Subject: Research arm for our first users

Hello,

We're a start-up working on powered braces for people whose arms are paralysed. Before anything is worn, rehabilitation laboratories need a computer-driven arm on a bench stand, so that they can begin work on the control. It should have six powered joints, like a human arm's, and a gripper with parallel jaws. We'll take ten a year. The first go out as soon as they run, and laboratory technicians will repair and alter them with ordinary tools.

The arm follows an adult's: 290 mm from shoulder to elbow, about 240 mm from elbow to wrist, and at least 580 mm from shoulder to grip. Both twisting joints must turn about the line of the wearer's arm. Between the joints, a space 70 mm across about that line stays free of structure and motors. The upper-arm bearing must not need an arm to be threaded through it.

Travel: swing 100°, lift from 25° above level to 70° below, upper-arm twist 100°, elbow from straight to 95°, forearm twist 140°, wrist 40° each way. Speeds should lie between 15 and 30° a second.

The hand must carry 0.25 kg anywhere in its reach, open to 50 mm and pinch with 15 N. People will work beside it. Every arm joint must give way at an obstacle and still know its position afterwards. At full stretch, no joint may push the hand with more than 60 N. If the power is cut, the arm and its load stay put.

Our bench plates have four M8 holes on 204 x 168 mm. The base must fit within 260 x 220 mm, and one person carries the arm, so 12 kg at most. The shoulder's height is set by hand, from 310 to 450 mm. Use is indoors and dry, a few hours a day.

Our control box has seven reversible 12 V outputs of up to 4 A and eight analogue inputs, on two 15-pin connectors. Please bring the spare input to the hand.

**Design reasoning**

**What 0.25 kg costs at each joint**

I estimate 3.2 kg for everything beyond the shoulder, centred 0.31 m out. With the load at 0.65 m, the level arm needs 3.2 x 9.81 x 0.31 + 0.25 x 9.81 x 0.65 = 11.3 N m at the lift. The elbow needs about 3.3 N m and the wrist bend about 0.5.

The upper-arm twist is the tight one. With the elbow square and the twist at its 54° end, 1.95 kg hangs at a mean 0.17 m: 1.95 x 9.81 x 0.17 x sin 54° = 2.6 N m. The links' own offset adds about 0.4, so 3.0 N m sets the payload.

**Links beside an arm that isn't there**

The twist axes must run through the wearer's arm, so the links lie 56 mm to one side. Each link is a pair of Ø10 rods, 50 mm apart, with the Ø30 joint motor between them. The motor's face stays 41 mm from the arm's line. A single tube of about Ø35 could swallow the motor and still clear the space, but it would bury the motor and leads that technicians must reach.

The rods are 7075 aluminium. A sideways obstacle puts 16.9 N m on a pair, about 8.5 on each. At the Ø8.98 tenon that is 8,450 / 71 = 119 MPa, against a yield near 500. Even at the tenon's Ø3 pin hole, the full moment would give only 8,450 / 31 = 273 MPa.

**One worm drive for swing, lift and elbow**

These three joints must hold without power. An 8:1 spur stage on the same motor would give 1.45 x 8 = 11.6 N m before losses, no margin on the lift, and would turn at 86°/s. A single-start worm on 32 teeth gives 115 / 32 x 6 = 21.6°/s. It delivers about (1.45 x 0.97 - 0.19) x 32 x 0.45 = 17.5 N m at 4 A, and 12 at 3 A. Using the lift's drive at all three joints means one set of parts and spares.

The worm's lead angle is 5.5°. In good grease that might creep, so a sprung laminate washer drags on its gear with 0.15 to 0.19 N m.

The bronze wheel sits between two steel cones of 15°. Three disc springs press them with 1,440 N: 2 x 1,440 / sin 15° x 0.1 x 15.2 mm = 16.9 N m, where the joint slips; the elbow is set to half that. The two 6902 bearings stand 16 mm between centres, so 16.9 N m across them loads each with 1,060 N. The worm's push adds about 450 N, and the sum is still within a static rating of over 2 kN.

**An open track for the upper-arm twist**

A closed ring bearing would be simpler, but an arm would have to be threaded through it. I use two milled arcs of 139° with a shoe between them, lined with PTFE on both edges. A motor with a slipping pinion drives a 160-tooth sector through an idler. The pinion slips at 0.75 N m: 0.75 x 8 x 0.9 = 5.4, less up to 2 in the track, leaves 3.4 N m.

The shoe is longer than the track's spare length, so at either end of travel only about 53° of it stays engaged. The sector's two spokes carry an eye for the grip cable on the roll axis. They close the open track, so they must go and the eye move to the carriage; the sheath's length must then be worked out again.

**Ring, disc and wrist**

The forearm twist has a thin-section bearing of 76.2 mm bore. Its inner ring carries a disc for the wrist and a 120-tooth rim. A 20-tooth pinion gives 0.35 x 6 x 0.95 = 2.0 N m, slipping at 1.7. The wrist bend has 56 teeth on 20 and slips at 1.5 N m. Both have large margins over the load: about 0.5 N m at the wrist and, with the wrist bent, 0.5 x sin 45° = 0.35 at the forearm twist.

**The grip motor stays on the stand**

A 0.12 kg motor at the hand would add 0.12 x 9.81 x 0.3 x 0.81 = 0.3 N m to the upper-arm twist, which has none to spare. So a winch on the upright pulls two 0.8 mm wires through one lined sheath. The drum's 0.68 N m at 6.5 mm makes 105 N; I count on two thirds arriving, or 35 N per wire. Then (35 x 42 - 30 x 14) / 45.5 = 23 N of pinch, after the opening spring. Parallel links keep the pads flat to each other.

**A stand that is bolted, not heavy**

The stretched arm, shoulder and load make 2.0 kg m about the post. To balance that on a base edge 100 mm away would take about 16 kg at the post, over the whole limit. The base is therefore 236 x 200 mm and bolted down. The upright clamps to a Ø73 tube with two slit straps, so direction is set with two screws; height takes a third, on the ring that catches the upright. The ring is slit too, with its M3 screw inside the wall, since the upright's terminal block passes 2 mm outside it. The screw pulls with about 2,000 N, so the ring holds at least 2 x 2,000 x 0.15 = 600 N, against some 70 N of weight.

**Ten a year, changed after the first few**

At this volume nothing earns a mould or a die. Housings, brackets and arcs are milled from aluminium, mostly 6061; shafts and rods are turned; stays, links and the retainer are cut by laser. Inside corners take a cutter's radius. All spur gears share module 0.8, so one hob cuts them. The rods' pin holes are drilled in jigs, and the sector is dowelled together with its carriage.

The worm wheel is hobbed helical without a throat, then run in with its worm. That keeps it simple to make, but contact is narrow and it will be the first piece to wear. Its teeth bear about 460 MPa under the level arm; their life at a few hours a day must be worked out before release, and may call for a throat after all.

Motors, potentiometers, bearings, disc springs and screws are bought.

**Wires that twist with the arm**

Potentiometers read each joint after its clutch, so a slip loses no position. Motor and signal cores run in separate trunks, laced to the rods, with a loop behind the track for the twist and the elbow. The sheath stands in a free loop before the upper arm. A spare lead ends in a plug beside the hand.

**Assembly and repair**

Each worm drive is built on the bench, with shims setting its end play. The post gets its ring before it is bolted to the base. The upright takes the swing drive and winch, then goes over the post, and the post's cap is glued on. The upright comes off again by its two M8 screws, and leaves its straps on the post. The shoulder bracket, upper arm and forearm follow, each held on its axle by a key and circlip. The wire stops are crimped once the arm is together. A worm wheel is reached by taking its joint off the axle, undoing the clutch's nut and opening a lid with four screws.

**Check against the brief**

- Lengths: met, 290 and 237 mm; reach to the middle of the pads 647 mm shut and 637 mm open.
- Twist axes: met to within 5 mm, by which each misses the hinge before it. Free space: met beside the rods and joint motors, 82 mm across. Missed from the ring on, where the disc and the wrist frame fill the line. At the joints, the track's bridges leave 66 mm, and the sector's spokes and the elbow's block and potentiometer reach in further. To ask the buyer: may the space narrow at the joints and end at the ring?
- Upper-arm bearing open: missed; the track itself is open, but the sector's spokes still bar the way.
- Travel: met at the stops. Swing 120°, lift 30° up and 80° down, twist 120°, elbow 108°, forearm 160°, wrist 45° each way. The lift's full drop needs a straight elbow, and the bench stops a straight arm before it hangs fully, unless the base stands near the edge.
- Speed: met at the motors' rated speeds, 21.6 to 24°/s.
- Payload: to be tested. The upper-arm twist needs about 3.0 N m, which equals its rating, and slips at 3.4. The lift needs 11.3 of its rated 12 N m.
- Opening: met, 60 mm. Pinch: 23 N calculated, to be tested, since it rests on the sheath's friction.
- Giving way: met by clutches at all six joints. Stretched hand: to be tested, since it rests on the clutches' friction. At full press the elbow would push with 16.9 / 0.347 = 49 N, or 58 N downward with the forearm's weight and load; the lift reaches 44 N and the swing 27 N. With the hand folded in near the swing axis, the push is well above that. The elbow's clutch nut is set to half the press: 58 N would leave only 2 N for a higher friction, while 8.5 N m still carries its 3.3 and pushes with 34 N at most. The swing bears no weight, so its nut is slackened as far as tests allow before an arm goes out.
- Staying put: to be tested. The spur joints rely on their gearheads; there are no brakes.
- Bench holes and base: met.
- Ordinary tools: mostly met, with keys, spanners, a screwdriver, a punch and circlip pliers; leads must be soldered and wire stops crimped. Four potentiometer shafts are glued into their axles, so no worm drive opens without breaking glue; they need a fixing that unscrews.
- Mass: estimated at 9 kg; even 10 would pass. To be weighed.
- Shoulder height: met, 279 to 508 mm. With the straps loosened, the upright and arm would drop, or could be lifted off the post. A clamp ring below the lower strap catches them, and a cap 9 mm wider than the post keeps them on it. To lower the arm, the ring is moved first, with a screwdriver in its slit and the straps still tight; the upright is then let down onto it by hand. After the arm is raised and the straps are tight, the ring is moved up under the lower strap, or the arm would drop that far when they are next loosened.
- Control box: outputs and inputs met, with at most 4 A per motor; the spare input reaches the hand. To ask the buyer: does the box also give the potentiometers a reference voltage? The brushed motors have no suppressors, which may disturb the readings; each needs capacitors at its terminals.

Other trade-offs: the raised arm passes the swing housing with under 1 mm. A finger could be crushed there, so a longer shoulder bracket must hang the arm lower, until 25 mm stays free, the usual least gap for a finger. The shoulder's height range has 58 mm to spare for that at its top. The bracket's length has to be worked out over the whole swing, and the trunks that run over it laid anew. The gears of both twists, the wrist and the winch run open and could nip a finger too, so they need covers. The housings have no seals, which suits a dry room only. The grip potentiometer turns in a loose hexagon and reads with a few degrees of play.

**Open points**

The model that follows still lacks:

- the longer shoulder bracket: no arm goes out without it;
- covers over the open gears, needed just as much;
- the motors' capacitors and the unglued potentiometer shafts;
- a figure for the worm wheel's life, due before release;
- the swing's clutch setting, still at full press: tests must find it before an arm goes out;
- the sector without spokes: it holds up the release too.

design.py (build123d, millimetres) builds the pieces and their assembly, and ends with product, the parts list, where each made piece names the folder of its shop programs. Its other words: bodies: what moves as one, the first standing still; joins: how the copies of a body hold; joints: a tree, each at 0 in the pose drawn; stops: copies that meet at the end of a range; loops: pins that close a linkage; couples: gears, screws, belts and cables; springs: their two ends; cables: drawn only; order: each copy with the way it comes from, and how far; show: about six seconds of the product at work; stands: false if it is held, hung or bolted down; mounted: what a wall, door or bench holds; yearly: how many are made in a year; spec: the ratings, loads, sizes and flows of such a product; drives: what moves each axis; tools: tool points with their payload; tolerances: datums, sizes and fits that matter, by piece. Part 1 of 4:

FILE: design.py
"""A six-joint powered brace on a post, with a cable-worked parallel gripper."""
import math

from build123d import *


UPRIGHT_TURN, UPRIGHT_RISE, UPRIGHT_SWIVEL = 15, 223.5, 180
SHOULDER_OUT, SHOULDER_HEIGHT, SHOULDER_DROP = 195, 284.5, 63.5
UPPER_ARM, FOREARM = 290, 237
LATERAL = 56  # the links lie this far beside the wearer's arm, through which both rolls run
SWING, LIFT, ARM_ROLL, ELBOW_BEND, FOREARM_ROLL, WRIST_BEND, GRIP = -30, -22.5, 29, 105.5, 36, 20, 7
SWING_RANGE, LIFT_RANGE, ARM_ROLL_RANGE = (-33, 87), (-30, 80), (-54, 66)
ELBOW_RANGE, FOREARM_ROLL_RANGE, WRIST_RANGE, GRIP_RANGE = (-22, 108), (-100, 60), (-45, 45), (-1.8, 39)

PITCH = {2: 0.4, 2.5: 0.45, 3: 0.5, 4: 0.7, 5: 0.8, 6: 1, 8: 1.25}
CLEAR = {2.5: 2.9, 3: 3.4, 4: 4.5, 5: 5.5, 6: 6.6, 8: 9}
CLOSE = {3: 3.2}  # ISO 273 fine, for screws that set the centres of gears
CAP_HEAD = {2.5: 4.5, 3: 5.5, 4: 7, 5: 8.5, 6: 10, 8: 13}
COUNTERBORE = {2.5: 5, 3: 6, 4: 8, 5: 10, 6: 11, 8: 14}
HEX_KEY = {2.5: 2, 3: 2.5, 4: 3, 5: 4, 6: 5, 8: 6}
SUNK_HEAD = 2.24
POINT, JIG_POINT = math.tan(math.radians(20)), math.tan(math.radians(31))  # points of 140 and 118 degree drills, per radius
LEAD_IN = 0.3
TIGHT = 0.02  # by so much a hole is smaller than the dowel or bearing that is pressed into it

# ---- Stand ----
BASE_L, BASE_W, BASE_T, BASE_CORNER = 236, 200, 22, 17
BENCH_HOLES, BENCH_HOLE_D = (204, 168), 8.5
BASE_POCKET, BASE_POCKET_DEPTH = (44, 88), 17
POST_D, POST_BORE, POST_TOP, POST_SEAT, POST_CAP_T, POST_CAP_D = 73, 67, 502, 2, 1.5, 82
FOOT_H, FOOT_PCD, FOOT_SEAT, FOOT_PIN = 30, 50, 67.5, 6
STRAP_PLAY, SEAT_PLAY = 0.3, 0.5  # the drawn tube may be 0.15 off its size
STRAP_R, STRAP_T, STRAP_LUG, STRAP_HEIGHTS = 45, 14, 58, (63, 270)
POST_RING_SCREW = (41, -5)  # where its head bears, inside the ring's wall
UPRIGHT_FACE, UPRIGHT_T, UPRIGHT_W, UPRIGHT_Z, UPRIGHT_ROUND = -78, 20, 102, (28, 416), 4
UPRIGHT_BACK = UPRIGHT_FACE + UPRIGHT_T
SPARE_HOLE_Z, CLIPS = 235, ((-4, 132), (1, 292))
GUSSET_T, GUSSET_Z, GUSSET_LEG, GUSSET_ARM, GUSSET_SWEEP = 16, (252, 347), 25, 17, 32
GUSSET_REACH, GUSSET_SCREWS, SHELF_SCREW = {"near": 88, "far": 62}, (274, 324), 29
SHELF_Z, SHELF_FLAT, FAR_GUSSET_TOP = SHOULDER_HEIGHT + SHOULDER_DROP, 0.8, 356
TERMINAL_AT, TERMINAL_SIZE, TERMINAL_SCREW = (105, 28), (18, 46, 20), 19
JUNCTION_AT, CABLE_SLOT = (37, 55), (0, 10, 96, 124)

# ---- Worm drive, alike at swing, lift and elbow: axle along Z, motor toward +X ----
CASE_R, CASE_HALF, CASE_SIDE, CASE_FRONT, CASE_ROUND, CASE_TAPER = 29.5, 13, -40, 28.5, 4, 4
SOCKET_FRONT, SOCKET_HALF, SOCKET_SIDE = 54, 14.5, 11.5
BEVEL_R, BEVEL_TURN, BEVEL_SLOPE, BEVEL_L = 10.5, 40, 30, 12.5  # the corner beside the plug: from, round, to and along the worm's axis
LID_Z, LID_END = -9.6, 38
LID_SCREWS, LID_SCREW_R, LID_SCREW_SUNK, LID_PILOT_Z = (72, 140, 205, 327), 25, 1.5, -7.2
MOTOR_Y, ROD_SPACING = -5, 50
LONG_ROD_Y, SHORT_ROD_Y = MOTOR_Y + ROD_SPACING / 2, MOTOR_Y - ROD_SPACING / 2
ROD_D, TENON_D, TENON_L = 10, 9, 10
TENON_PLAY, TENON_FLOAT = 0.02, 0.06  # a link's long rod locates its ends, and the short one takes up the scatter of the sockets
ROD_PIN_D, ROD_PIN_L, ROD_PIN_AT, ROD_PIN_HEAD = 3, 20, 6.5, 11.5  # from the tenon's shoulder, and from the rod's axis
MOTOR_D, MOTOR_L, NOSE_D, NOSE_L, NOSE_FLAT = 30, 60, 24, 14, 9.5
MOTOR_SET = (45, -9)
WORM_Y, WORM_MODULE, WHEEL_TEETH, HELIX, WORM_PLAY = -26.6, 1.25, 32, 5.5, 0.1
WORM_LEAD = math.pi * WORM_MODULE / math.cos(math.radians(HELIX))
WORM_R = -WORM_Y - WHEEL_TEETH * WORM_LEAD / math.tau
WORM_HALF, WORM_SHOULDER, WORM_END, JOURNAL_D, GEAR_SEAT_D = 9, 12.5, 37.5, 8, 6
WORM_BORE, WORM_BEARING_W, THRUST_W, THRUST_SHIM = 16, 5, 5, 0.5
WORM_BEARING_X = WORM_SHOULDER + THRUST_W + THRUST_SHIM
WORM_SPAN = WORM_BEARING_X + WORM_BEARING_W
PLUG_THREAD, PLUG_D, PLUG_RELIEF, PLUG_NOSE, WORM_END_PLAY = 17, 20, 1.5, CASE_R - WORM_SPAN, 0.03
WHEEL_W, WHEEL_ROOM, CONE_R, CONE_ANGLE, CONE_GAP = 8, 45, 14.6, 15, 1.2
CONE_PIN_D, CONE_PIN_R, CONE_PIN_COUNT = 2.5, 11.3, 3
SPUR_MODULE, SPUR_TEETH, SPUR_W, SPUR_X, BACKLASH = 0.8, 27, 4.5, 27.5, 0.08
DRAG_D, DRAG_T, DRAG_BOSS, DRAG_SPRING_H = 19, 1, 0.5, 0.8  # each of two springs is 1.1 high when free
GEAR_ROOM_X, GEAR_ROOM_R = SPUR_X - DRAG_BOSS - DRAG_T - 2 * DRAG_SPRING_H, SPUR_MODULE * (SPUR_TEETH / 2 + 1) + 0.3
AXLE_D, AXLE_END, AXLE_TOP, AXLE_THREAD_Z = 15, -31.2, 22, 14
BEARING_D, BEARING_W, BEARING_Z, BEARING_SHIM, INNER_RING_D, COLLAR_TOP = 28, 7, 4.5, 0.3, 19, 13.5
CLUTCH_SPRINGS, CLUTCH_SPRING_H = 3, 1.14  # in series; each is 1.5 high when free
HUB_R, HUB_Z, HUB_SETS, HUB_MARKS = 26, (-32, -15), (-20, -26), 4
CIRCLIP_Z, CIRCLIP_T, CIRCLIP_GROOVE, CIRCLIP_ROOM = -29, 1, 14.3, 23  # DIN 471 for a 15 shaft
KEY_W, KEY_L = 5, 12
KEY_Z = CIRCLIP_Z + KEY_L / 2
STOP_R, STOP_ANGLE, STOP_D = 18.5, -85, 5
CAP_D, CAP_T, CAP_GAP, CAP_SCREW_R, CAP_TURN = 76, 8, 3, 20, 12
PILLAR_AT, ELBOW_PILLAR_AT, PILLAR_H, ELBOW_PILLAR_H, STAY_T = (46, 5.5), (-2.5, 20.2), 18, 20, 2
POT_SHAFT, POT_BUSH, POT_PITCH = 3, 6, 0.5

# ---- Upper-arm roll: Z along the roll axis from the shoulder, X toward the rods ----
TRACK_R, TRACK_FLOOR, TRACK_GROOVE, TRACK_LIP, TRACK_SPAN = 38, 44.6, 50.2, 56, 69.5
HEAD_Z, HEAD_SPAN = (181, 194), 58
SPANNER_ROOM, SPANNER_Z = 24, 191
TRACK_Z, TRACK_SPLIT, LIP_T, GROOVE_DEPTH = (203, 235), (212, 213), 6, 3.5
SHOE_SPAN, SHOE_WEB, SHOE_TOP, SHOE_SCREWS = 40, 8, 59.3, (213, 225)
LINER_T, LINER_PLAY, LINER_END_PLAY, WEB_PLAY = 1, 0.04, 0.06, 0.06
TRACK_PIN_R = 53.1
TRACK_MID = sum(ARM_ROLL_RANGE) / 2
TRACK_PINS = [end + s * math.degrees(math.asin((SHOE_WEB + 3) / 2 / TRACK_PIN_R)) for end, s in zip(ARM_ROLL_RANGE, (-1, 1))]
BRIDGE_ANGLE, BRIDGE_FACE, BRIDGE_W, BRIDGE_START, BRIDGE_SCREWS = 28, 33, 17, 186, (203.5, 230.5)
BRIDGE_PINS, BRIDGE_PIN_IN, BRIDGE_PIN_L = (192, 222), 2.6, 6
MOTOR_PLATE_Z, PLATE_SCREWS = 175, [(x, s * y) for x, y in ((44, 13.5), (65, 15.8)) for s in (1, -1)]
PILOT_D, FACE_SCREW, SMALL_SHAFT = 13, 10, 4
PINION_TEETH, POT_TEETH, SECTOR_TEETH = 20, 30, 160
SECTOR_Z, SECTOR_T, SECTOR_BORE, SECTOR_SPAN, SECTOR_SCREW = 197, 4, 56.5, 122, (59.3, 7.5)
SECTOR_PIN_R, SECTOR_PINS = 59.5, (13.5, -13.5)
IDLER_X, IDLER_Z, STUD_D, ARM_POT_ANGLE = SPUR_MODULE * (SECTOR_TEETH + PINION_TEETH) / 2, (181.7, 201.3), 8, 20
SLIP_D, SLIP_L, SLIP_COLLAR, SLIP_WASHER, SLIP_PLATE, SLIP_FLATS, SLIP_START = 12.5, 18.4, 4.4, 0.8, 1.5, 5, 1.6
# Three disc springs in series on each slip clutch: outside, thickness, and height as set (0.95, 0.8 and 0.85 when free)
SLIP_SPRINGS = {"arm roll": (12, 0.6, 0.79), "forearm roll": (12.5, 0.35, 0.52), "wrist": (12.5, 0.5, 0.62)}
CARRIAGE_FACE, CARRIAGE_BACK, CARRIAGE_SPAN, CARRIAGE_LEG = 56.3, 66, 17, 5.5
CARRIAGE_FOOT_R, CARRIAGE_FOOT_H = 62.7, 2.5
BLOCK_X, BLOCK_Y, WINDOW, WINDOW_AT, BLOCK_SCREWS = (-49, 15), (-14, 33), 16, (-34, 10), (-5.5, 25.5)
BLOCK_MID = LATERAL + sum(HUB_Z) / 2

# ---- Forearm roll: Z along the roll axis from the elbow, X toward the rods ----
RING_D, RING_Z, RING_LIP_D, RING_SCREW_R = 103, (151, 162), 86, 47.8
THIN_BORE, THIN_OD, THIN_W = 76.2, 88.9, 6.35  # a 3 inch thin-section ball bearing
RING_SCREWS, RETAINER_SCREWS, RETAINER_T = (-33, -17, 17, 33), (60, 140, 220, 300), 1.5
RIM_TEETH, RIM_Z, RIM_SCREW_R, RIM_SCREWS = 120, 142, 34, (10, 100, 190, 280)
DISC_D, DISC_FACE, DISC_FLOOR, DISC_RECESS = 84, 159.5, 5, 60
YOKE_Z, LEDGE_R, NOSE_R, NOSE_SPAN, FOREARM_POT_ANGLE = (147.5, 170), 44, 32, 6, 42
SHAFT_BUSH_D, SHAFT_BUSH_L, FOREARM_POT_OUT = 5, 4, 0.05  # the potentiometer stands so far outside the pitch centres, for backlash
PAD_T, PAD_SCREW, PAD_PIN, DISC_PIN_R = 7, (-18, -15), (0, -34), 34
SHEATH_D, SHEATH_HOLE, WIRE_HOLE, DISC_SCREW = 3.2, (-15, 11), (15, -14), (-9, 25)

# ---- Wrist: X toward the fingers, Y along the wrist axle ----
FRAME_W, FRAME_T, FORK_W, FORK_ROOT, FRAME_SCREW = 37, 16, 24, -8.5, 10
WRIST_TEETH, WRIST_MOTOR_ANGLE, WRIST_AXLE_D, WRIST_EAR, WRIST_EAR_ANGLE = 56, 222, 6, 16.5, -12
GEAR_PLATE_T, GEAR_PLATE_SCREWS, WRIST_GEAR_Y = 3, (-45, -25), 22
WRIST_MOTOR_Y = WRIST_GEAR_Y - SLIP_WASHER - SLIP_COLLAR - SLIP_START
WRIST_STOP_R, WRIST_STOP_ANGLE, WRIST_STOP_D = 14, 210, 4  # with the wrist straight
WRIST_PILLAR_X, WRIST_PILLAR_H = -15, 15
WRIST_FLAT, WRIST_BUSH_L = 1, 6

# ---- Gripper ----
PALM_T, TONGUE_W, CROSSBAR_X, CROSSBAR_W = 12, 23.6, (22, 35), 102
PIVOT_X, PIVOT_Y, PIVOT_SPACING, LINK_L, LINK_W, LINK_T, LINK_EAR = 28, 30, 16, 45.5, 9, 3, (14, -105)
SLEEVE_D, SLEEVE_L = 5, 12.4
JAW_SOLE, JAW_TOE, FINGER_SCREWS = 14, -26.5, (-19, -11.5)
FINGER_W, FINGER_T, FINGER_L, FINGER_Y, PAD_L = 20, 3, 49, -27.5, 33
PULLEY_AT, PULLEY_D, GUARD_SCREW, GUARD_Z = (66, 12), 14, (75, 4.6), 10
ANCHOR_X, WIRE_Z, STRAP_SCREW = 14, 10.5, (30, -11)
WIRE_LEVER, WIRE_STOP_L = 42, 2.5
POT_STRAP_X, POT_STRAP_Y, POT_STRAP_T, POT_STRAP_TOP = (22, 36), (-6, -21, -37), 1.5, 16
GRIP_POT_HEX = (2.4, 4.45)  # from the potentiometer's face
SPRING_D, SPRING_WIRE, SPRING_COILS, SPRING_Z, SPRING_FREE, PIN_NECK = 6, 0.85, 21, -12.4, 23.2, 2

# ---- Grip actuator, on the upright ----
WINCH_BLOCK_Y, WINCH_BLOCK_Z, WINCH_BLOCK_T, WINCH_BLOCK_SCREWS = (11, 43), (96, 153), 12, (108, 134)
WINCH_MOTOR, GRIP_MOTOR_L, WINCH_Y, WINCH_Z, DRUM_D = (-105, 25), 53, 8.5, 172, 12
WINCH_MODULE, WINCH_TEETH, WINCH_HELIX = 0.8, 25, 3.5
WINCH_LEAD = math.pi * WINCH_MODULE / math.cos(math.radians(WINCH_HELIX))
WINCH_WORM_R = WINCH_MOTOR[1] - WINCH_Y - WINCH_TEETH * WINCH_LEAD / math.tau
WINCH_FLOOR, WINCH_FRONT, WINCH_WALL, WINCH_TOP, WINCH_SIDE, SHEATH_SOCKET = 6, -118, -96, 183, -8, 6
WINCH_SCREWS, WINCH_PLATE_SCREWS, WINCH_PLATE_Z = (24, 37), (19.5, 43), 164

# ---- Harness ----
ARM_TIES, FOREARM_TIE, TIE_W, TIE_T = (152, 179), 114, 2.5, 0.4
MOTOR_TRUNK_D, SIGNAL_TRUNK_D, MOTOR_TRUNK_OFF = 6, 4.5, 17.5  # the ties hold the trunks so far off a rod
SIGNAL_TRUNK_OFF = MOTOR_TRUNK_OFF + (MOTOR_TRUNK_D + SIGNAL_TRUNK_D) / 2
LEAD_D, LEAD_PLUG_D, LEAD_PLUG_L = 2, 6, 11


def polar(r, angle):
    return r * math.cos(math.radians(angle)), r * math.sin(math.radians(angle))


def centres(teeth, mate):
    return SPUR_MODULE * (teeth + mate) / 2


CONE_PINS = [polar(CONE_PIN_R, 360 * k / CONE_PIN_COUNT) for k in range(CONE_PIN_COUNT)]
ARM_POT_AT = polar(centres(SECTOR_TEETH, POT_TEETH), ARM_POT_ANGLE)
FOREARM_POT_AT = polar(centres(RIM_TEETH, POT_TEETH) + FOREARM_POT_OUT, FOREARM_POT_ANGLE)
WRIST_MOTOR_AT = polar(centres(WRIST_TEETH, PINION_TEETH), WRIST_MOTOR_ANGLE)
WRIST_EARS = [tuple(a + b for a, b in zip(WRIST_MOTOR_AT, polar(s * WRIST_EAR, WRIST_EAR_ANGLE))) for s in (1, -1)]
WRIST_STOP_AT = polar(WRIST_STOP_R, WRIST_STOP_ANGLE - WRIST_BEND)
SPRING_PIN_AT = polar(*LINK_EAR)
RODS = [(LATERAL, s * ROD_SPACING / 2) for s in (1, -1)]
DISC_PIN_AT = polar(DISC_PIN_R, -FOREARM_ROLL_RANGE[0] + NOSE_SPAN + math.degrees(math.asin(1.5 / DISC_PIN_R)))
X, Y, Z = Vector(1, 0, 0), Vector(0, 1, 0), Vector(0, 0, 1)
CUT = Mode.SUBTRACT


# ==== Features ====
def frame(origin, z, x=None):
    return Plane(origin, x_dir=x, z_dir=z).location


def revolved(profile):
    """A solid about Z from (radius, z) corners."""
    return Solid.revolve(Face(Wire.make_polygon([(r, 0, z) for r, z in profile])), 360, Axis.Z)


def turn(profile):
    """The turned body of a piece."""
    add(revolved(profile))


def hole(at, way, d, depth, kind="drill", through=False, sink=0, bore=None, pitch=None, point=POINT):
    """A drilled, reamed or tapped hole. sink: the mouth of a 90 degree countersink; bore: a counterbore's diameter and depth."""
    r = d / 2
    corners = [(0, 0), (sink / 2, 0), (r, sink / 2 - r)] if sink else [(0, 0), (bore[0] / 2, 0), (bore[0] / 2, bore[1]), (r, bore[1])] if bore else [(0, 0), (r, 0)]
    corners.append((r, depth))
    if kind == "tap" and not through:
        pitch = pitch or PITCH[d]
        r, depth = r - pitch / 2, depth + 2 * pitch
        corners += [(r, depth - 2 * pitch), (r, depth)]
    corners.append((0, depth if through else depth + r * point))
    add(revolved(corners).moved(frame(at, way)), mode=CUT)


def clearance(at, way, m, depth, head=None, series=CLEAR):
    """A screw's through hole; head is "sunk", or the depth of its counterbore."""
    hole(at, way, series[m], depth, through=True, sink=SUNK_HEAD * m * (head == "sunk"), bore=(COUNTERBORE[m], head) if head not in (None, "sunk") else None)


def tapped(at, way, m, depth, through=False, pitch=None):
    hole(at, way, m, depth, "tap", through, pitch=pitch)


def reamed(at, way, d, depth, through=False):
    hole(at, way, d, depth, "ream", through, sink=d + 2 * LEAD_IN)


def seat(at, way, d, depth):
    """A bored seat with a flat floor and a lead-in."""
    add(revolved([(0, 0), (d / 2 + LEAD_IN, 0), (d / 2, LEAD_IN), (d / 2, depth), (0, depth)]).moved(frame(at, way)), mode=CUT)


def broach(place, outline, depth):
    """A broached keyway or socket: outline along the Z of place."""
    add(Solid.extrude(outline.face(), (0, 0, depth)).moved(place), mode=CUT)


def bevel(place, slope, length):
    """A flat across a corner: it starts on the Z axis of place, and slopes from its X toward its -Y."""
    rise = length * math.tan(math.radians(slope))
    slab(outline((0, 0), (0, -rise), (length, -rise)), -length, length, CUT, Plane(place))


def gear_outline(module, teeth, backlash):
    """Involute teeth at 20 degrees, one of them centred on +X."""
    pitch_r = module * teeth / 2
    base_r, tip_r, root_r = pitch_r * math.cos(math.radians(20)), pitch_r + module, pitch_r - 1.25 * module

    def involute(r):
        a = math.acos(min(base_r / r, 1))
        return math.tan(a) - a

    def at(r, side, k):
        half = (math.pi * module - backlash) / 4 / pitch_r + involute(pitch_r) - involute(r)
        return Vector(*polar(r, 360 * k / teeth + side * math.degrees(half)))

    foot_r, edges = max(base_r, root_r), []
    for k in range(teeth):
        for side in (-1, 1):
            edges.append(Edge.make_three_point_arc(*(at(r, side, k) for r in (foot_r, (foot_r + tip_r) / 2, tip_r))))
            if foot_r > root_r:
                edges.append(Edge.make_line(at(root_r, side, k), at(foot_r, side, k)))
        edges += [Edge.make_line(at(tip_r, -1, k), at(tip_r, 1, k)), Edge.make_line(at(root_r, 1, k), at(root_r, -1, k + 1))]
    return Face(Wire(edges))


def tip_radius(module, teeth, helix=0):
    return module * teeth / 2 / math.cos(math.radians(helix)) + module


def hob(module, teeth, z0, z1, helix=0):
    """Cuts teeth about Z between z0 and z1; a helix is right-handed, and leaves the play to its worm."""
    transverse = module / math.cos(math.radians(helix))
    twist = math.degrees((z1 - z0) * math.tan(math.radians(helix)) / (transverse * teeth / 2))
    outline = Pos(0, 0, z0) * Rot(0, 0, -twist / 2) * gear_outline(transverse, teeth, 0 if helix else BACKLASH)
    gear = Solid.extrude_linear_with_rotation(outline, (0, 0, z0), (0, 0, z1 - z0), twist) if helix else Solid.extrude(outline, (0, 0, z1 - z0))
    add(Solid.make_cylinder(tip_radius(transverse, teeth) + 1, z1 - z0, Plane.XY.offset(z0)).cut(gear), mode=CUT)


def worm_thread(module, lead, pitch_r, z0, z1):
    """A single right-hand groove from z0 to z1, centred on +X at z = 0."""
    root, top = pitch_r - 1.25 * module, pitch_r + 1.2 * module
    half = lambda r: lead / 4 + WORM_PLAY / 2 + (r - pitch_r) * math.tan(math.radians(20))
    section = Face(Wire.make_polygon([(root, 0, -half(root)), (top, 0, -half(top)), (top, 0, half(top)), (root, 0, half(root))]))
    one_turn = Solid.sweep(section, Wire([Edge.make_helix(lead, lead, pitch_r)]), is_frenet=True)
    for k in range(math.floor(z0 / lead - 0.4), math.ceil(z1 / lead + 0.4)):
        add(Pos(0, 0, k * lead) * one_turn, mode=CUT)


def band(r0, r1, a0, a1):
    """A piece of a ring, between two radii and two angles."""
    arc = lambda r: Edge.make_three_point_arc(*(polar(r, a) for a in (a0, (a0 + a1) / 2, a1)))
    face = Face(Wire([arc(r0), arc(r1), *(Edge.make_line(polar(r0, a), polar(r1, a)) for a in (a0, a1))]))
    return face if face.normal_at().Z > 0 else -face


def arc_slot(r, half, a0, a1):
    """A round-ended slot along a circle of radius r."""
    return band(r - half, r + half, a0, a1) + disc(half, polar(r, a0)) + disc(half, polar(r, a1))


def stop_slot(r, pin, stops):
    """The slot whose ends a stop pin meets at two angles."""
    short = math.degrees(0.2 / r)
    return arc_slot(r, pin / 2 + 0.2, min(stops) + short, max(stops) - short)


def outline(*corners):
    """A face from corners (x, y) or (x, y, radius), which run counter-clockwise."""
    face = Face(Wire.make_polygon([c[:2] for c in corners]))
    for x, y, r in (c for c in corners if len(c) == 3):
        face = face.fillet_2d(r, [min(face.vertices(), key=lambda v: math.hypot(v.X - x, v.Y - y))])
    return face if face.normal_at().Z > 0 else -face


def oblong(x0, x1, y0, y1, r=0):
    return outline(*((x, y, r) if r else (x, y) for x, y in ((x0, y0), (x1, y0), (x1, y1), (x0, y1))))


def disc(r, at=(0, 0)):
    return Face(Wire.make_circle(r, Plane((*at, 0))))


def slab(face, z0, z1, mode=Mode.ADD, on=Plane.XY):
    """Extrudes a sketch from z0 to z1 of a plane."""
    for f in face.faces():
        extrude(on.offset(z0).location * f, amount=z1 - z0, dir=on.z_dir, mode=mode)


def blend(face, r, *near):
    """Rounds the corners of a sketch that lie nearest to the given points."""
    face = face.face()
    return face.fillet_2d(r, [min(face.vertices(), key=lambda v: math.hypot(v.X - x, v.Y - y)) for x, y in near])


# ==== Stand ====
def make_base():
    with BuildPart() as base:
        slab(oblong(-BASE_L / 2, BASE_L / 2, -BASE_W / 2, BASE_W / 2, BASE_CORNER), 0, BASE_T)
        near, far = BASE_POCKET
        for x0, x1, half in ((near, far + 4, far + 2), (-far - 4, -near, far + 2)):  # pockets underneath
            slab(oblong(x0, x1, -half, half, 10), 0, BASE_POCKET_DEPTH, CUT)
        for y0, y1 in ((near, far + 2), (-far - 2, -near)):
            slab(oblong(6 - near, near - 6, y0, y1, 10), 0, BASE_POCKET_DEPTH, CUT)
        seat((0, 0, BASE_T), -Z, POST_D + SEAT_PLAY, POST_SEAT)
        for p in GridLocations(*BENCH_HOLES, 2, 2):  # M8 bench bolts
            hole(p.position, Z, BENCH_HOLE_D, BASE_T, through=True)
        for p in PolarLocations(FOOT_PCD / 2, 4, 45):
            clearance(p.position, Z, 6, BASE_T - POST_SEAT, 8)
        for s in (1, -1):
            tapped((TERMINAL_AT[0], TERMINAL_AT[1] + s * TERMINAL_SCREW, BASE_T), -Z, 3, 7)
    return base.part


def make_post():
    length, r, bored = POST_TOP - POST_CAP_T - BASE_T + POST_SEAT, POST_D / 2, FOOT_SEAT / 2
    with BuildPart() as post:
        turn([(bored + LEAD_IN, 0), (r, 0), (r, length), (POST_BORE / 2, length), (POST_BORE / 2, FOOT_H + 1), (bored, FOOT_H + 1), (bored, LEAD_IN)])
        hole((-r, 0, FOOT_H / 2), X, FOOT_PIN, r - bored + 0.5, through=True)
    return post.part


def make_post_foot():
    """Pressed into the post's bored end, and pinned."""
    r = FOOT_SEAT / 2 + 0.04
    with BuildPart() as foot:
        turn([(15, 0), (r - 0.5, 0), (r, 0.5), (r, FOOT_H - 1), (r - 1, FOOT_H), (15, FOOT_H)])
        for p in PolarLocations(FOOT_PCD / 2, 4, 45):
            tapped(p.position, Z, 6, 15)
        hole((-r, 0, FOOT_H / 2), X, FOOT_PIN, r - 14.5, through=True)
    return foot.part


def make_post_cap():
    """Glued on once the upright is over the post; its rim stops the upper strap."""
    r, rim = POST_BORE / 2 - 0.2, POST_CAP_D / 2
    with BuildPart() as cap:
        turn([(0, -4), (r - 0.7, -4), (r, -3.3), (r, 0), (rim, 0), (rim, POST_CAP_T - 0.5), (rim - 0.5, POST_CAP_T), (0, POST_CAP_T)])
    return cap.part


def make_post_ring():
    """Catches the lower strap; its screw lies inside the wall, so that the upright can swivel round it. It is bored tight, and a screwdriver in its slit spreads it to move it."""
    (x, y), reach = POST_RING_SCREW, 25
    with BuildPart() as ring:
        slab(disc(STRAP_R), -STRAP_T / 2, STRAP_T / 2)
        slab(oblong(0, STRAP_R + 1, -1, 1), -STRAP_T / 2, STRAP_T / 2, CUT)
        seat((0, 0, STRAP_T / 2), -Z, POST_D - TIGHT, STRAP_T)
        clearance((x, -reach, 0), Y, 3, reach, reach + y)
        tapped((x, 1, 0), Y, 3, 8)
    return ring.part


def make_strap():
    """Slit at the back; one screw draws it shut on the post."""
    with BuildPart() as strap:
        ring = disc(STRAP_R) + oblong(UPRIGHT_BACK, 0, -18, 18) + outline((0, -9), (STRAP_LUG, -9, 2), (STRAP_LUG, 9, 2), (0, 9))
        slab(blend(ring, 4, (-41, 18), (-41, -18), (44, 9), (44, -9)), -STRAP_T / 2, STRAP_T / 2)
        slab(oblong(0, STRAP_LUG, -1.6, 1.6), -STRAP_T / 2, STRAP_T / 2, CUT)
        seat((0, 0, STRAP_T / 2), -Z, POST_D + STRAP_PLAY, STRAP_T)
        tapped((UPRIGHT_BACK, 0, 0), X, 8, 15)
        clearance((STRAP_LUG - 6, -9, 0), Y, 5, 7.4)
        tapped((STRAP_LUG - 6, 9, 0), -Y, 5, 7.4, True)
    return strap.part


def make_upright():
    low, high = UPRIGHT_Z
    with BuildPart() as upright:
        slab(oblong(UPRIGHT_FACE, UPRIGHT_BACK, -UPRIGHT_W / 2, UPRIGHT_W / 2, UPRIGHT_ROUND), low, high)
        for room in (oblong(-42, 16, 82, 222, 10), oblong(-42, 42, 342, high - 10, 10)):  # pockets in the back
            slab(room, UPRIGHT_FACE + 6, UPRIGHT_BACK, CUT, Plane.YZ)
        slab(oblong(*CABLE_SLOT, 4.9), UPRIGHT_FACE, UPRIGHT_FACE + 6, CUT, Plane.YZ)
        for s in (1, -1):
            tapped((UPRIGHT_BACK, JUNCTION_AT[0], JUNCTION_AT[1] + s * TERMINAL_SCREW), -X, 3, 7)
        for z in STRAP_HEIGHTS:
            clearance((UPRIGHT_FACE, 0, z), X, 8, UPRIGHT_T, 8.5)
        for y in (ROD_SPACING / 2, -ROD_SPACING / 2):
            clearance((UPRIGHT_FACE, y, SPARE_HOLE_Z), X, 6, UPRIGHT_T)
            for z in GUSSET_SCREWS:
                clearance((UPRIGHT_BACK, y, z), -X, 6, UPRIGHT_T, 7)
        for z in WINCH_BLOCK_SCREWS:
            clearance((UPRIGHT_BACK, sum(WINCH_BLOCK_Y) / 2, z), -X, 4, UPRIGHT_T, 7)
        tapped((UPRIGHT_FACE, *CLIPS[0]), X, 3, 6, True)
        tapped((UPRIGHT_FACE, *CLIPS[1]), X, 3, 7)
    return upright.part


def gusset(reach, top):
    """Stands on the upright's face at x = 0."""
    low, under = GUSSET_Z[0], GUSSET_Z[1] - GUSSET_ARM
    side = outline((0, low), (0, top), (-reach, top), (-reach, under, 4), (-GUSSET_LEG, under, GUSSET_SWEEP), (-GUSSET_LEG, low, 14))
    slab(side, -GUSSET_T / 2, GUSSET_T / 2, on=Plane.XZ)
    for z in GUSSET_SCREWS:
        tapped((0, 0, z), -X, 6, 14)


def make_near_gusset():
    """The long shoulder rod presses down into its groove."""
    with BuildPart() as part:
        gusset(GUSSET_REACH["near"], GUSSET_Z[1])
        slab(disc(ROD_D / 2, (0, SHELF_Z)), -GUSSET_REACH["near"], 0, CUT, Plane.YZ)
        tapped((-SHELF_SCREW, 0, GUSSET_Z[1]), -Z, 4, 16.5)
    return part.part


def make_far_gusset():
    """The arm lifts the short shoulder rod when it swings aside, so that rod lies in a closed bore"""
    with BuildPart() as part:
        gusset(GUSSET_REACH["far"], FAR_GUSSET_TOP)
        reamed((-GUSSET_REACH["far"], 0, SHELF_Z), X, ROD_D + 0.03, GUSSET_REACH["far"], True)
        hole((-SHELF_SCREW, 0, FAR_GUSSET_TOP), -Z, ROD_PIN_D, ROD_PIN_L + 1)
    return part.part


# ==== Worm drive ====
def worm_skin():
    """Case and motor socket with their rounded edges, before the lid is parted from them."""
    flank = lambda x: CASE_R / math.cos(math.radians(CASE_TAPER)) - x * math.tan(math.radians(CASE_TAPER))
    plan = outline((-CASE_R, CASE_SIDE, 6), (LID_END + 4, CASE_SIDE), (LID_END + 4, flank(LID_END + 4)), (-CASE_R, flank(-CASE_R), CASE_R))
    with BuildPart() as case:
        slab(plan, -CASE_HALF, CASE_HALF)
        fillet(case.edges().filter_by(Plane.XY).filter_by(lambda e: e.center().X < LID_END), CASE_ROUND)
        slab(oblong(CASE_FRONT, SOCKET_FRONT, SOCKET_SIDE, CASE_R + 5), -CASE_HALF, CASE_HALF, CUT)
        slab(oblong(CASE_FRONT + 6, SOCKET_FRONT, CASE_SIDE, CASE_R), -CASE_HALF, CASE_HALF, CUT)
    with BuildPart() as socket:
        slab(oblong(CASE_FRONT - 4, SOCKET_FRONT, CASE_SIDE, SOCKET_SIDE), -SOCKET_HALF, SOCKET_HALF)
        fillet(socket.edges().filter_by(Axis.X), CASE_ROUND)
        slab(oblong(CASE_FRONT - 4, CASE_FRONT, CASE_SIDE, SOCKET_SIDE), -SOCKET_HALF, SOCKET_HALF, CUT)
    return case.part.fuse(socket.part).clean()


def lid_room():
    return Solid.make_box(2 * LID_END, 100, 20, Plane((-LID_END, -50, LID_Z - 20)))


def gear_room(beyond):
    return oblong(GEAR_ROOM_X, LID_END, WORM_Y - beyond, MOTOR_Y + beyond, 3.1)


CASE_BEVEL = Pos(-CASE_R, WORM_Y, 0) * Rot(-BEVEL_TURN, 0, 0) * Pos(0, -BEVEL_R, 0)


def make_worm_case():
    with BuildPart() as case:
        add(worm_skin())
        add(lid_room(), mode=CUT)
        bevel(CASE_BEVEL, BEVEL_SLOPE, BEVEL_L)  # lets the raised upper arm swing past under the swing's case
        slab(gear_room(GEAR_ROOM_R), LID_Z, DRAG_D / 2, CUT)
        slab(gear_room(7.5), LID_Z, GEAR_ROOM_R, CUT)
        seat((0, 0, LID_Z), Z, WHEEL_ROOM, BEARING_Z - LID_Z)
        seat((0, 0, BEARING_Z), Z, BEARING_D, BEARING_W + BEARING_SHIM)
        hole((0, 0, CASE_HALF), -Z, INNER_RING_D + 1, 2, through=True)
        seat((SOCKET_FRONT, MOTOR_Y, 0), -X, NOSE_D, SOCKET_FRONT - LID_END + 3.1)
        seat((-CASE_R, WORM_Y, 0), X, WORM_BORE, CASE_R + WORM_SPAN)
        hole((WORM_SPAN, WORM_Y, 0), X, 12.5, GEAR_ROOM_X - WORM_SPAN, through=True)
        tapped((-CASE_R, WORM_Y, 0), X, PLUG_THREAD, PLUG_NOSE, pitch=1)
        for x, y, top in ((CASE_FRONT, LONG_ROD_Y, CASE_HALF), (SOCKET_FRONT, SHORT_ROD_Y, SOCKET_HALF)):
            reamed((x, y, 0), -X, TENON_D, TENON_L + 0.6)
            hole((x - ROD_PIN_AT, y, top), -Z, ROD_PIN_D, top + (top if x > LID_END else -LID_Z), through=True)
        for s in (1, -1):
            tapped((*MOTOR_SET, s * SOCKET_HALF), -s * Z, 4, SOCKET_HALF - NOSE_FLAT, True)
        tapped((*PILLAR_AT, -SOCKET_HALF), Z, 3, 5)
        for angle in LID_SCREWS:
            tapped((*polar(LID_SCREW_R, angle), LID_Z), Z, 2.5, 7.6)
    return case.part


def make_worm_lid():
    with BuildPart() as lid:
        add(worm_skin())
        add(lid_room(), mode=Mode.INTERSECT)
        slab(disc(WHEEL_ROOM / 2 - 0.02), LID_Z, LID_PILOT_Z)  # pilot and bearing boss
        slab(disc(BEARING_D / 2 + 1.8), LID_PILOT_Z, -BEARING_Z)
        slab(outline((GEAR_ROOM_X, WORM_Y - 7.5, 3.1), (LID_END, WORM_Y - 7.5), (LID_END, MOTOR_Y + 7.5), (GEAR_ROOM_X, MOTOR_Y + 7.5, 3.1)), -GEAR_ROOM_R, LID_Z, CUT)
        seat((0, 0, -BEARING_Z), -Z, BEARING_D - TIGHT, BEARING_W)
        hole((0, 0, -CASE_HALF), Z, 22, 2, through=True)
        reamed((*polar(STOP_R, STOP_ANGLE), -CASE_HALF), Z, STOP_D - TIGHT, CASE_HALF + LID_PILOT_Z, True)
        tapped((*ELBOW_PILLAR_AT, -CASE_HALF), Z, 3, CASE_HALF + LID_PILOT_Z, True)
        for angle in LID_SCREWS:
            clearance((*polar(LID_SCREW_R, angle), -CASE_HALF), Z, 2.5, CASE_HALF + LID_Z, LID_SCREW_SUNK)
    return lid.part


GEAR_SET_X = (SPUR_X + SPUR_W + WORM_END) / 2


def make_worm():
    """Its shoulders bear on two thrust ball bearings (840 N at slip, 5 kN static rating); the radial bearings slide on its journals."""
    r, s, tip, neck, step = JOURNAL_D / 2 - 0.003, GEAR_SEAT_D / 2 - 0.005, WORM_R + WORM_MODULE, 4.9, SPUR_X - DRAG_BOSS
    with BuildPart() as worm:
        turn([(0, -WORM_SPAN), (r - 0.4, -WORM_SPAN), (r, 0.4 - WORM_SPAN), (r, -WORM_SHOULDER), (neck, -WORM_SHOULDER), (neck, 1 - WORM_SHOULDER), (tip, -WORM_HALF), (tip, WORM_HALF), (neck, WORM_SHOULDER - 1),
              (neck, WORM_SHOULDER), (r, WORM_SHOULDER), (r, step - 0.3), (r - 0.3, step), (s, step), (s, WORM_END - 0.3), (s - 0.3, WORM_END), (0, WORM_END)])
        worm_thread(WORM_MODULE, WORM_LEAD, WORM_R, -WORM_SHOULDER, WORM_SHOULDER)
        slab(oblong(-r, r, GEAR_SEAT_D / 2 - 0.5, r + 1), GEAR_SET_X - 1.6, GEAR_SET_X + 1.6, CUT)  # notch for the gear's set screw
    return worm.part


def cone(z):
    """The corner of a clutch cone at a height."""
    return CONE_R + abs(z) * math.tan(math.radians(CONE_ANGLE)), z


def make_worm_wheel():
    """Its bore is the two cones of the clutch. It is run in with its worm until the marks on its teeth are 5 wide: then they bear about 460 MPa under the level arm."""
    # Its teeth are hobbed helical, without a throat
    tip, w = tip_radius(WORM_MODULE, WHEEL_TEETH, HELIX), WHEEL_W / 2
    with BuildPart() as wheel:
        turn([cone(-w), (tip, -w), (tip, w), cone(w), cone(CONE_GAP / 4), cone(-CONE_GAP / 4)])
        hob(WORM_MODULE, WHEEL_TEETH, -w, w, HELIX)
    return wheel.part


def make_axle():
    """Its nut presses the wheel between two steel cones that run in the worm's grease: 2 x 1440 N / sin 15 x 0.1 x 15.2 mm slips at 16.9 N m."""
    r, s, land, groove, top = AXLE_D / 2, AXLE_D / 2 - 0.008, INNER_RING_D / 2, CIRCLIP_GROOVE / 2, BEARING_Z + BEARING_W - 0.8
    with BuildPart() as axle:
        turn([(0, AXLE_END), (s - 0.3, AXLE_END), (s, AXLE_END + 0.3), (s, CIRCLIP_Z - CIRCLIP_T - 0.1), (groove, CIRCLIP_Z - CIRCLIP_T - 0.1), (groove, CIRCLIP_Z), (s, CIRCLIP_Z), (s, -CASE_HALF), (r, 0.5 - CASE_HALF),
              (r, -BEARING_Z), (land, -BEARING_Z), (land, -WHEEL_W / 2), cone(-WHEEL_W / 2), cone(-CONE_GAP / 2), (s, -CONE_GAP / 2), (s, top - 0.4), (s - 0.4, top), (4, top), (4, AXLE_TOP - 0.8), (3.2, AXLE_TOP), (0, AXLE_TOP)])
        for p in CONE_PINS:
            reamed((*p, -CONE_GAP / 2), -Z, CONE_PIN_D - TIGHT, (WHEEL_W - CONE_GAP) / 2, True)
        slab(oblong(-4, 4, -0.8, 0.8), AXLE_TOP - 1.2, AXLE_TOP, CUT)
        slab(oblong(-KEY_W / 2, KEY_W / 2, AXLE_END - KEY_W, KEY_Z + KEY_L / 2, 2.49), r - 3, r + 1, CUT, Plane.YZ)  # open keyseat for a DIN 6885 key, which the circlip keeps in
        reamed((0, 0, AXLE_END), Z, POT_SHAFT, 9)
    return axle.part


def make_pressure_plate():
    """The sliding cone; three hardened pins in the axle's cone drive it, with 250 N each at slip."""
    r, land, w = AXLE_D / 2 + 0.02, INNER_RING_D / 2, WHEEL_W / 2
    with BuildPart() as plate:
        turn([(r + LEAD_IN, CONE_GAP / 2), cone(CONE_GAP / 2), cone(w), (land, w), (land, BEARING_Z), (r, BEARING_Z), (r, CONE_GAP / 2 + LEAD_IN)])
        for p in CONE_PINS:
            reamed((*p, CONE_GAP / 2), Z, CONE_PIN_D + 0.05, w - CONE_GAP / 2, True)
    return plate.part


def make_thrust_collar():
    low, r = BEARING_Z + BEARING_W, INNER_RING_D / 2
    with BuildPart() as collar:
        turn([(4.1, low), (r, low), (r, COLLAR_TOP), (4.1, COLLAR_TOP)])
    return collar.part


def make_hub_spacer():
    """The shoulder that a hub stops on; a circlip keeps the hub against it."""
    r, high = AXLE_D / 2 + 0.05, -BEARING_Z - BEARING_W
    with BuildPart() as spacer:
        turn([(r, HUB_Z[1]), (INNER_RING_D / 2, HUB_Z[1]), (INNER_RING_D / 2, high), (r + LEAD_IN, high), (r, high - LEAD_IN)])
    return spacer.part


def make_drag_washer():
    """Pressed on the worm's gear with 220 N, it drags 0.15 N m or more in grease, so the worm holds down to a friction of 0.05; its square corner lies against the gear room's roof and wall."""
    r = DRAG_D / 2
    with BuildPart() as washer:
        slab(disc(r) + oblong(0, GEAR_ROOM_R - 0.5, -r, 0) - disc(JOURNAL_D / 2 + 0.15), 0, DRAG_T)
    return washer.part


def make_worm_plug():
    """Thread M17 x 1; it is screwed home on its flange, and its nose takes the worm's thrust through the radial bearing's outer ring."""
    r, core, nose = PLUG_THREAD / 2, PLUG_THREAD / 2 - 0.7, PLUG_NOSE - WORM_END_PLAY
    with BuildPart() as plug:
        turn([(2.5, -2.5), (PLUG_D / 2 - 0.7, -2.5), (PLUG_D / 2, -1.8), (PLUG_D / 2, 0), (core, 0), (core, PLUG_RELIEF), (r, PLUG_RELIEF), (r, nose - 1.2), (core, nose - 0.5), (core, nose), (6.25, nose), (6.25, nose - 1), (2.5, nose - 1)])
        broach(Pos(0, 0, -2.5), outline(*(polar(5 / math.sqrt(3), 60 * k) for k in range(6))), nose + 1.5)
    return plug.part


def hubbed_gear(teeth, bore, hub_d, length, boss=0):
    r, tip = bore / 2, tip_radius(SPUR_MODULE, teeth)
    face = [(DRAG_D / 2, -boss), (DRAG_D / 2, 0)] if boss else []
    with BuildPart() as gear:
        turn([(r + 0.3, -boss), *face, (tip, 0), (tip, SPUR_W), (hub_d / 2, SPUR_W), (hub_d / 2, length - 0.3), (hub_d / 2 - 0.3, length), (r + 0.3, length), (r, length - 0.3), (r, 0.3 - boss)])
        hob(SPUR_MODULE, teeth, 0, SPUR_W)
        tapped((0, hub_d / 2, (SPUR_W + length) / 2), -Y, 3, hub_d / 2 - r + 0.7, True)
    return gear.part


def make_spur_gear():
    return hubbed_gear(SPUR_TEETH, GEAR_SEAT_D, 13, WORM_END - SPUR_X, DRAG_BOSS)


def make_pot_pinion():
    return hubbed_gear(POT_TEETH, POT_SHAFT, 10, 10)


def rod(start, end, far_pin=None, play=TENON_PLAY):
    """Runs along Z from the face of its socket at start; with far_pin, the way of a second cross pin, it has a tenon at end too."""
    r, t = ROD_D / 2, (TENON_D - play) / 2
    far = [(r, end), (t, end), (t, end + TENON_L - 0.5), (t - 0.5, end + TENON_L), (0, end + TENON_L)] if far_pin else [(r, end - 0.5), (r - 0.5, end), (0, end)]
    turn([(0, start - TENON_L), (t - 0.5, start - TENON_L), (t, start - TENON_L + 0.5), (t, start), (r, start), *far])
    hole((0, t, start - ROD_PIN_AT), -Y, ROD_PIN_D, TENON_D, through=True)
    if far_pin:
        hole(far_pin * t + Z * (end + ROD_PIN_AT), -far_pin, ROD_PIN_D, TENON_D, through=True)


SHELF_END = SHOULDER_OUT + UPRIGHT_FACE - 1
SHELF_HOLE = SHELF_END + 1 - SHELF_SCREW


def make_long_shoulder_rod():
    seat_y = ROD_D / 2 - SHELF_FLAT
    with BuildPart() as part:
        rod(CASE_FRONT, SHELF_END)
        slab(oblong(-ROD_D, ROD_D, seat_y, ROD_D), SHELF_HOLE - 4.5, SHELF_HOLE + 4.5, CUT)  # seat of the screw's head
        clearance((0, seat_y, SHELF_HOLE), -Y, 4, ROD_D - SHELF_FLAT)
    return part.part


def make_short_shoulder_rod():
    with BuildPart() as part:
        rod(SOCKET_FRONT, SHELF_END)
        hole((0, ROD_D / 2, SHELF_HOLE), -Y, ROD_PIN_D, ROD_D, through=True)
    return part.part


def link_rod(start, end, far_pin, play=TENON_PLAY):
    with BuildPart() as part:
        rod(start, end, far_pin, play)
    return part.part


def make_long_arm_rod():
    return link_rod(CASE_FRONT, HEAD_Z[0], X)


def make_short_arm_rod():
    return link_rod(SOCKET_FRONT, HEAD_Z[0], X, TENON_FLOAT)


def make_long_forearm_rod():
    return link_rod(CASE_FRONT, YOKE_Z[0], Y)


def make_short_forearm_rod():
    return link_rod(SOCKET_FRONT, YOKE_Z[0], Y, TENON_FLOAT)


def hub(place, stops, reach, sets=HUB_SETS):
    """What an axle needs in the piece that it carries: bore, keyway, set screws, a recess for the circlip and the groove for the lid's stop pin."""
    on = Plane(place)
    spot = lambda *p: on.from_local_coords(p)
    slab(stop_slot(STOP_R, STOP_D, stops), HUB_Z[1] - 3, HUB_Z[1], CUT, on)
    slab(disc(CIRCLIP_ROOM / 2), HUB_Z[0], CIRCLIP_Z, CUT, on)
    reamed(spot(0, 0, HUB_Z[1]), -on.z_dir, AXLE_D, HUB_Z[1] - CIRCLIP_Z, True)
    broach(place * Pos(0, 0, HUB_Z[0]), oblong(0, AXLE_D / 2 + 2.3, -KEY_W / 2, KEY_W / 2), HUB_Z[1] - HUB_Z[0])
    for z in sets:
        tapped(spot(-reach, 0, z), on.x_dir, 4, reach - AXLE_D / 2 + 0.5, True)


SWING_HUB = frame((0, -SHOULDER_DROP, 0), Y, -Z)
LIFT_HUB = frame((0, 0, -LATERAL), Z, -Y)
ELBOW_HUB = frame((0, 0, -LATERAL), -Z, Y)


def make_shoulder_bracket():
    """Reaches from the swing axle out and down to the lift axle; Y points down."""
    top, under, back, front = HUB_Z[0] - SHOULDER_DROP, HUB_Z[1] - SHOULDER_DROP, HUB_Z[0] - LATERAL, HUB_Z[1] - LATERAL
    with BuildPart() as bracket:
        side = outline((top, HUB_R), (top, back + 20, 6), (top + 28, back, 12), (HUB_R, back), (HUB_R, front), (under + 14, front, 6), (under, front + 9, 6), (under, HUB_R))
        slab(side, -HUB_R, HUB_R, on=Plane.YZ)
        for place, stops in ((SWING_HUB, SWING_RANGE), (LIFT_HUB, LIFT_RANGE)):
            on = Plane(place)
            slab(oblong(-HUB_R - 1, 0, -HUB_R - 1, HUB_R + 1) - disc(HUB_R), *HUB_Z, CUT, on)
            for r in (CAP_SCREW_R, -CAP_SCREW_R):
                slab(disc(3.2, polar(r, CAP_TURN)), HUB_Z[0] - CAP_GAP, HUB_Z[0], on=on)
            hub(place, [STOP_ANGLE + 90 + a for a in stops], HUB_R)
            for r in (CAP_SCREW_R, -CAP_SCREW_R):
                tapped(on.from_local_coords((*polar(r, CAP_TURN), HUB_Z[0] - CAP_GAP)), on.z_dir, 3, 5)
        for k in (-1, 0, 1):  # index marks on the swing hub
            hole((HUB_R, (top + under) / 2 + k * HUB_MARKS, -2), -X, 1.6, 1)
    return bracket.part

def make_cap():
    """Covers the flat potentiometer on the swing and lift axles."""
    r = CAP_D / 2
    with BuildPart() as cap:
        turn([(12.5, 0), (r - 0.5, 0), (r, 0.5), (r, CAP_T - 1), (r - 1, CAP_T), (0, CAP_T), (0, CAP_T - 1.5), (12.5, CAP_T - 1.5)])
        for x in (CAP_SCREW_R, -CAP_SCREW_R):
            clearance((x, 0, CAP_T), -Z, 3, CAP_T)
    return cap.part


def stay(r, path, t=STAY_T):
    """A flat arm from a potentiometer's bush to the pillar that keeps it from turning. Its screw is tightened last, so the potentiometer centres itself on its shaft."""
    shape = disc(r)
    for a, b in zip(path, path[1:]):
        run = Vector(b) - Vector(a)
        shape = shape + Pos(*a) * Rot(0, 0, math.degrees(math.atan2(run.Y, run.X))) * oblong(0, run.length, -3.2, 3.2) + disc(3.2, b)
    with BuildPart() as part:
        slab(shape, 0, t)
        tapped((0, 0, t), -Z, POT_BUSH, t, True, POT_PITCH)
        clearance((*path[-1], t), -Z, 3, t)
    return part.part


def make_shoulder_stay():
    return stay(7, [(0, 0), polar(29, -22), PILLAR_AT])


def make_elbow_stay():
    return stay(16, [(0, 0), ELBOW_PILLAR_AT])


def make_wrist_stay():
    return stay(7, [(0, 0), (WRIST_PILLAR_X, 0)])


# ==== Upper-arm roll ====
def bridge_screws(z):
    return [Rot(0, 0, s * BRIDGE_ANGLE) * Pos(0, y, z) for s in (1, -1) for y in (4, -4)]


def track_half(outer, split, pin, dowels):
    """One of the two arcs whose grooves the shoe runs in."""
    way = 1 if split > outer else -1
    span = lambda r0, r1, a, b, mode=Mode.ADD: slab(band(r0, r1, TRACK_MID - TRACK_SPAN, TRACK_MID + TRACK_SPAN), min(a, b), max(a, b), mode)
    span(TRACK_R, TRACK_FLOOR, outer, split)
    span(TRACK_FLOOR, TRACK_LIP, outer, outer + way * LIP_T)
    span(TRACK_FLOOR, TRACK_GROOVE, outer + way * (LIP_T - GROOVE_DEPTH), outer + way * LIP_T, CUT)
    for angle in TRACK_PINS:
        reamed((*polar(TRACK_PIN_R, angle), outer + way * LIP_T), -way * Z, pin, LIP_T, True)
    for angle in (BRIDGE_ANGLE, -BRIDGE_ANGLE):  # dowels of the bridges
        hole((*polar(TRACK_R - 0.1, angle), dowels), (*polar(1, angle), 0), 3 - TIGHT, BRIDGE_PIN_L - BRIDGE_PIN_IN + 0.7, "ream", sink=3 + 2 * LEAD_IN, point=JIG_POINT)


def make_track_head():
    low, high = HEAD_Z
    with BuildPart() as head:
        boss = outline((30, -33), (70, -33, 8), (70, 33, 8), (30, 33)) - disc(TRACK_R + 9)  # takes the rods
        plan = blend(band(TRACK_R, 50, TRACK_MID - HEAD_SPAN, TRACK_MID + HEAD_SPAN) + boss, 3.2, (37.6, 33), (37.6, -33))
        slab(plan, low, high)
        slab(plan & disc(TRACK_LIP), high, TRACK_Z[0])
        slab(disc(7, ARM_POT_AT), high - 4, high)
        slab(disc(7.5, ARM_POT_AT), low, high - 4, CUT)
        room = SPANNER_ROOM / 2  # for the slip clutch, the idler and a spanner on the clutch's nut
        slab(oblong(LATERAL - room, 100, -room, room, room - 0.1), low, SECTOR_Z, CUT)
        slab(oblong(0, 90, -50, 0) - disc(TRACK_LIP), SPANNER_Z, high, CUT)
        track_half(TRACK_Z[0], TRACK_SPLIT[0], 3 - TIGHT, BRIDGE_PINS[0])
        tapped((*ARM_POT_AT, high), -Z, POT_BUSH, 4, True, POT_PITCH)
        for x, y in RODS:
            reamed((x, y, low), Z, TENON_D, high - low, True)
            hole((x, math.copysign(33, y), low + ROD_PIN_AT), (0, -y, 0), ROD_PIN_D, 33 - room + 0.5, through=True)
        for p in PLATE_SCREWS:
            tapped((*p, low), Z, 3, 7)
        for p in bridge_screws(BRIDGE_SCREWS[0]):
            tapped((p * Pos(TRACK_R - 0.7, 0, 0)).position, Plane(p).x_dir, 2.5, 5.4)
    return head.part


def make_track_cheek():
    with BuildPart() as cheek:
        track_half(TRACK_Z[1], TRACK_SPLIT[1], 3.02, BRIDGE_PINS[1])
        for p in bridge_screws(BRIDGE_SCREWS[1]):
            tapped((p * Pos(TRACK_R - 0.7, 0, 0)).position, Plane(p).x_dir, 2.5, TRACK_FLOOR - TRACK_R + 0.8, True)
    return cheek.part


def make_bridge():
    """Holds the two arcs together; a dowel in each keeps them from being pried apart."""
    with BuildPart() as bridge:
        slab(oblong(BRIDGE_FACE, TRACK_R + 1, -BRIDGE_W / 2, BRIDGE_W / 2) & disc(TRACK_R), BRIDGE_START, TRACK_Z[1])
        for y in (4, -4):
            slab(oblong(y - 2.6, y + 2.6, BRIDGE_SCREWS[0] - 5, BRIDGE_SCREWS[0] + 5, 2.59), BRIDGE_FACE, BRIDGE_FACE + 2.4, CUT, Plane.YZ)
            hole((BRIDGE_FACE + 2.4, y, BRIDGE_SCREWS[0]), X, 3.1, 2.6, through=True)
            clearance((BRIDGE_FACE, y, BRIDGE_SCREWS[1]), X, 2.5, TRACK_R - BRIDGE_FACE, "sunk")
        for z in BRIDGE_PINS:
            reamed((TRACK_R + 0.05, 0, z), -X, 3.01, BRIDGE_PIN_IN + 0.6)
    return bridge.part


GROOVE_R, LINER_HALF = (TRACK_FLOOR + TRACK_GROOVE) / 2, (TRACK_GROOVE - TRACK_FLOOR) / 2 - LINER_PLAY
LINER_Z, WEB_Z = TRACK_Z[0] + LIP_T - GROOVE_DEPTH + LINER_END_PLAY, (TRACK_Z[0] + LIP_T + 0.3, TRACK_Z[1] - LIP_T - 0.3)


def shoe_arc(half):
    return arc_slot(GROOVE_R, half, -SHOE_SPAN, SHOE_SPAN)


def make_shoe():
    half, w = LINER_HALF - LINER_T, SHOE_WEB / 2
    with BuildPart() as shoe:
        slab(shoe_arc(half), LINER_Z + LINER_T, sum(TRACK_Z) - LINER_Z - LINER_T)
        slab(blend(shoe_arc(half) + oblong(GROOVE_R, SHOE_TOP, -w, w), 2.1, (GROOVE_R + half, w), (GROOVE_R + half, -w)), *WEB_Z)
        for z in SHOE_SCREWS:
            tapped((SHOE_TOP, 0, z), -X, 4, SHOE_TOP - GROOVE_R + half + 0.1, True)
    return shoe.part


def make_shoe_liner():
    """A cap on each edge of the shoe; it slides in the track with a friction of 0.1."""
    with BuildPart() as liner:
        slab(shoe_arc(LINER_HALF), LINER_Z, WEB_Z[0] - 0.1)
        slab(shoe_arc(LINER_HALF - LINER_T), LINER_Z + LINER_T, WEB_Z[0], CUT)
    return liner.part


def make_carriage():
    """The shoe's web lies in its slot, which takes the elbow's torque; its foot carries the sector on two dowels, clear of the idler."""
    low, high, w = SECTOR_Z + SECTOR_T, UPPER_ARM + BLOCK_X[0], (SHOE_WEB + WEB_PLAY) / 2
    x, y = polar(CARRIAGE_FACE, CARRIAGE_SPAN)
    with BuildPart() as carriage:
        slab(band(CARRIAGE_FACE, CARRIAGE_FOOT_R, -CARRIAGE_SPAN, CARRIAGE_SPAN), low, low + CARRIAGE_FOOT_H)
        slab(band(CARRIAGE_FACE, CARRIAGE_BACK + 0.5, -CARRIAGE_SPAN, CARRIAGE_SPAN) & oblong(0, CARRIAGE_BACK, -30, 30), low + CARRIAGE_FOOT_H, high)
        slab(outline((25, -11), (x, -y), (CARRIAGE_BACK - 1, 0), (x, y), (40, y, 6), (40, 32, 3), (25, 32, 3)), high - CARRIAGE_LEG, high)
        slab(oblong(-w, w, low - 5, WEB_Z[1] + 3.5, 3.1), CARRIAGE_FACE - 1, SHOE_TOP, CUT, Plane.YZ)
        for y in BLOCK_SCREWS:
            clearance((BLOCK_MID, y, high - CARRIAGE_LEG), Z, 4, CARRIAGE_LEG, "sunk")
        for s in (1, -1):
            tapped((SECTOR_SCREW[0], s * SECTOR_SCREW[1], low), Z, 3, 7)
        for angle in SECTOR_PINS:
            reamed((*polar(SECTOR_PIN_R, angle), low), Z, 3 - TIGHT, 7.2)
        for z in SHOE_SCREWS:
            clearance((CARRIAGE_BACK, 0, z), -X, 4, CARRIAGE_BACK - SHOE_TOP, "sunk")
    return carriage.part
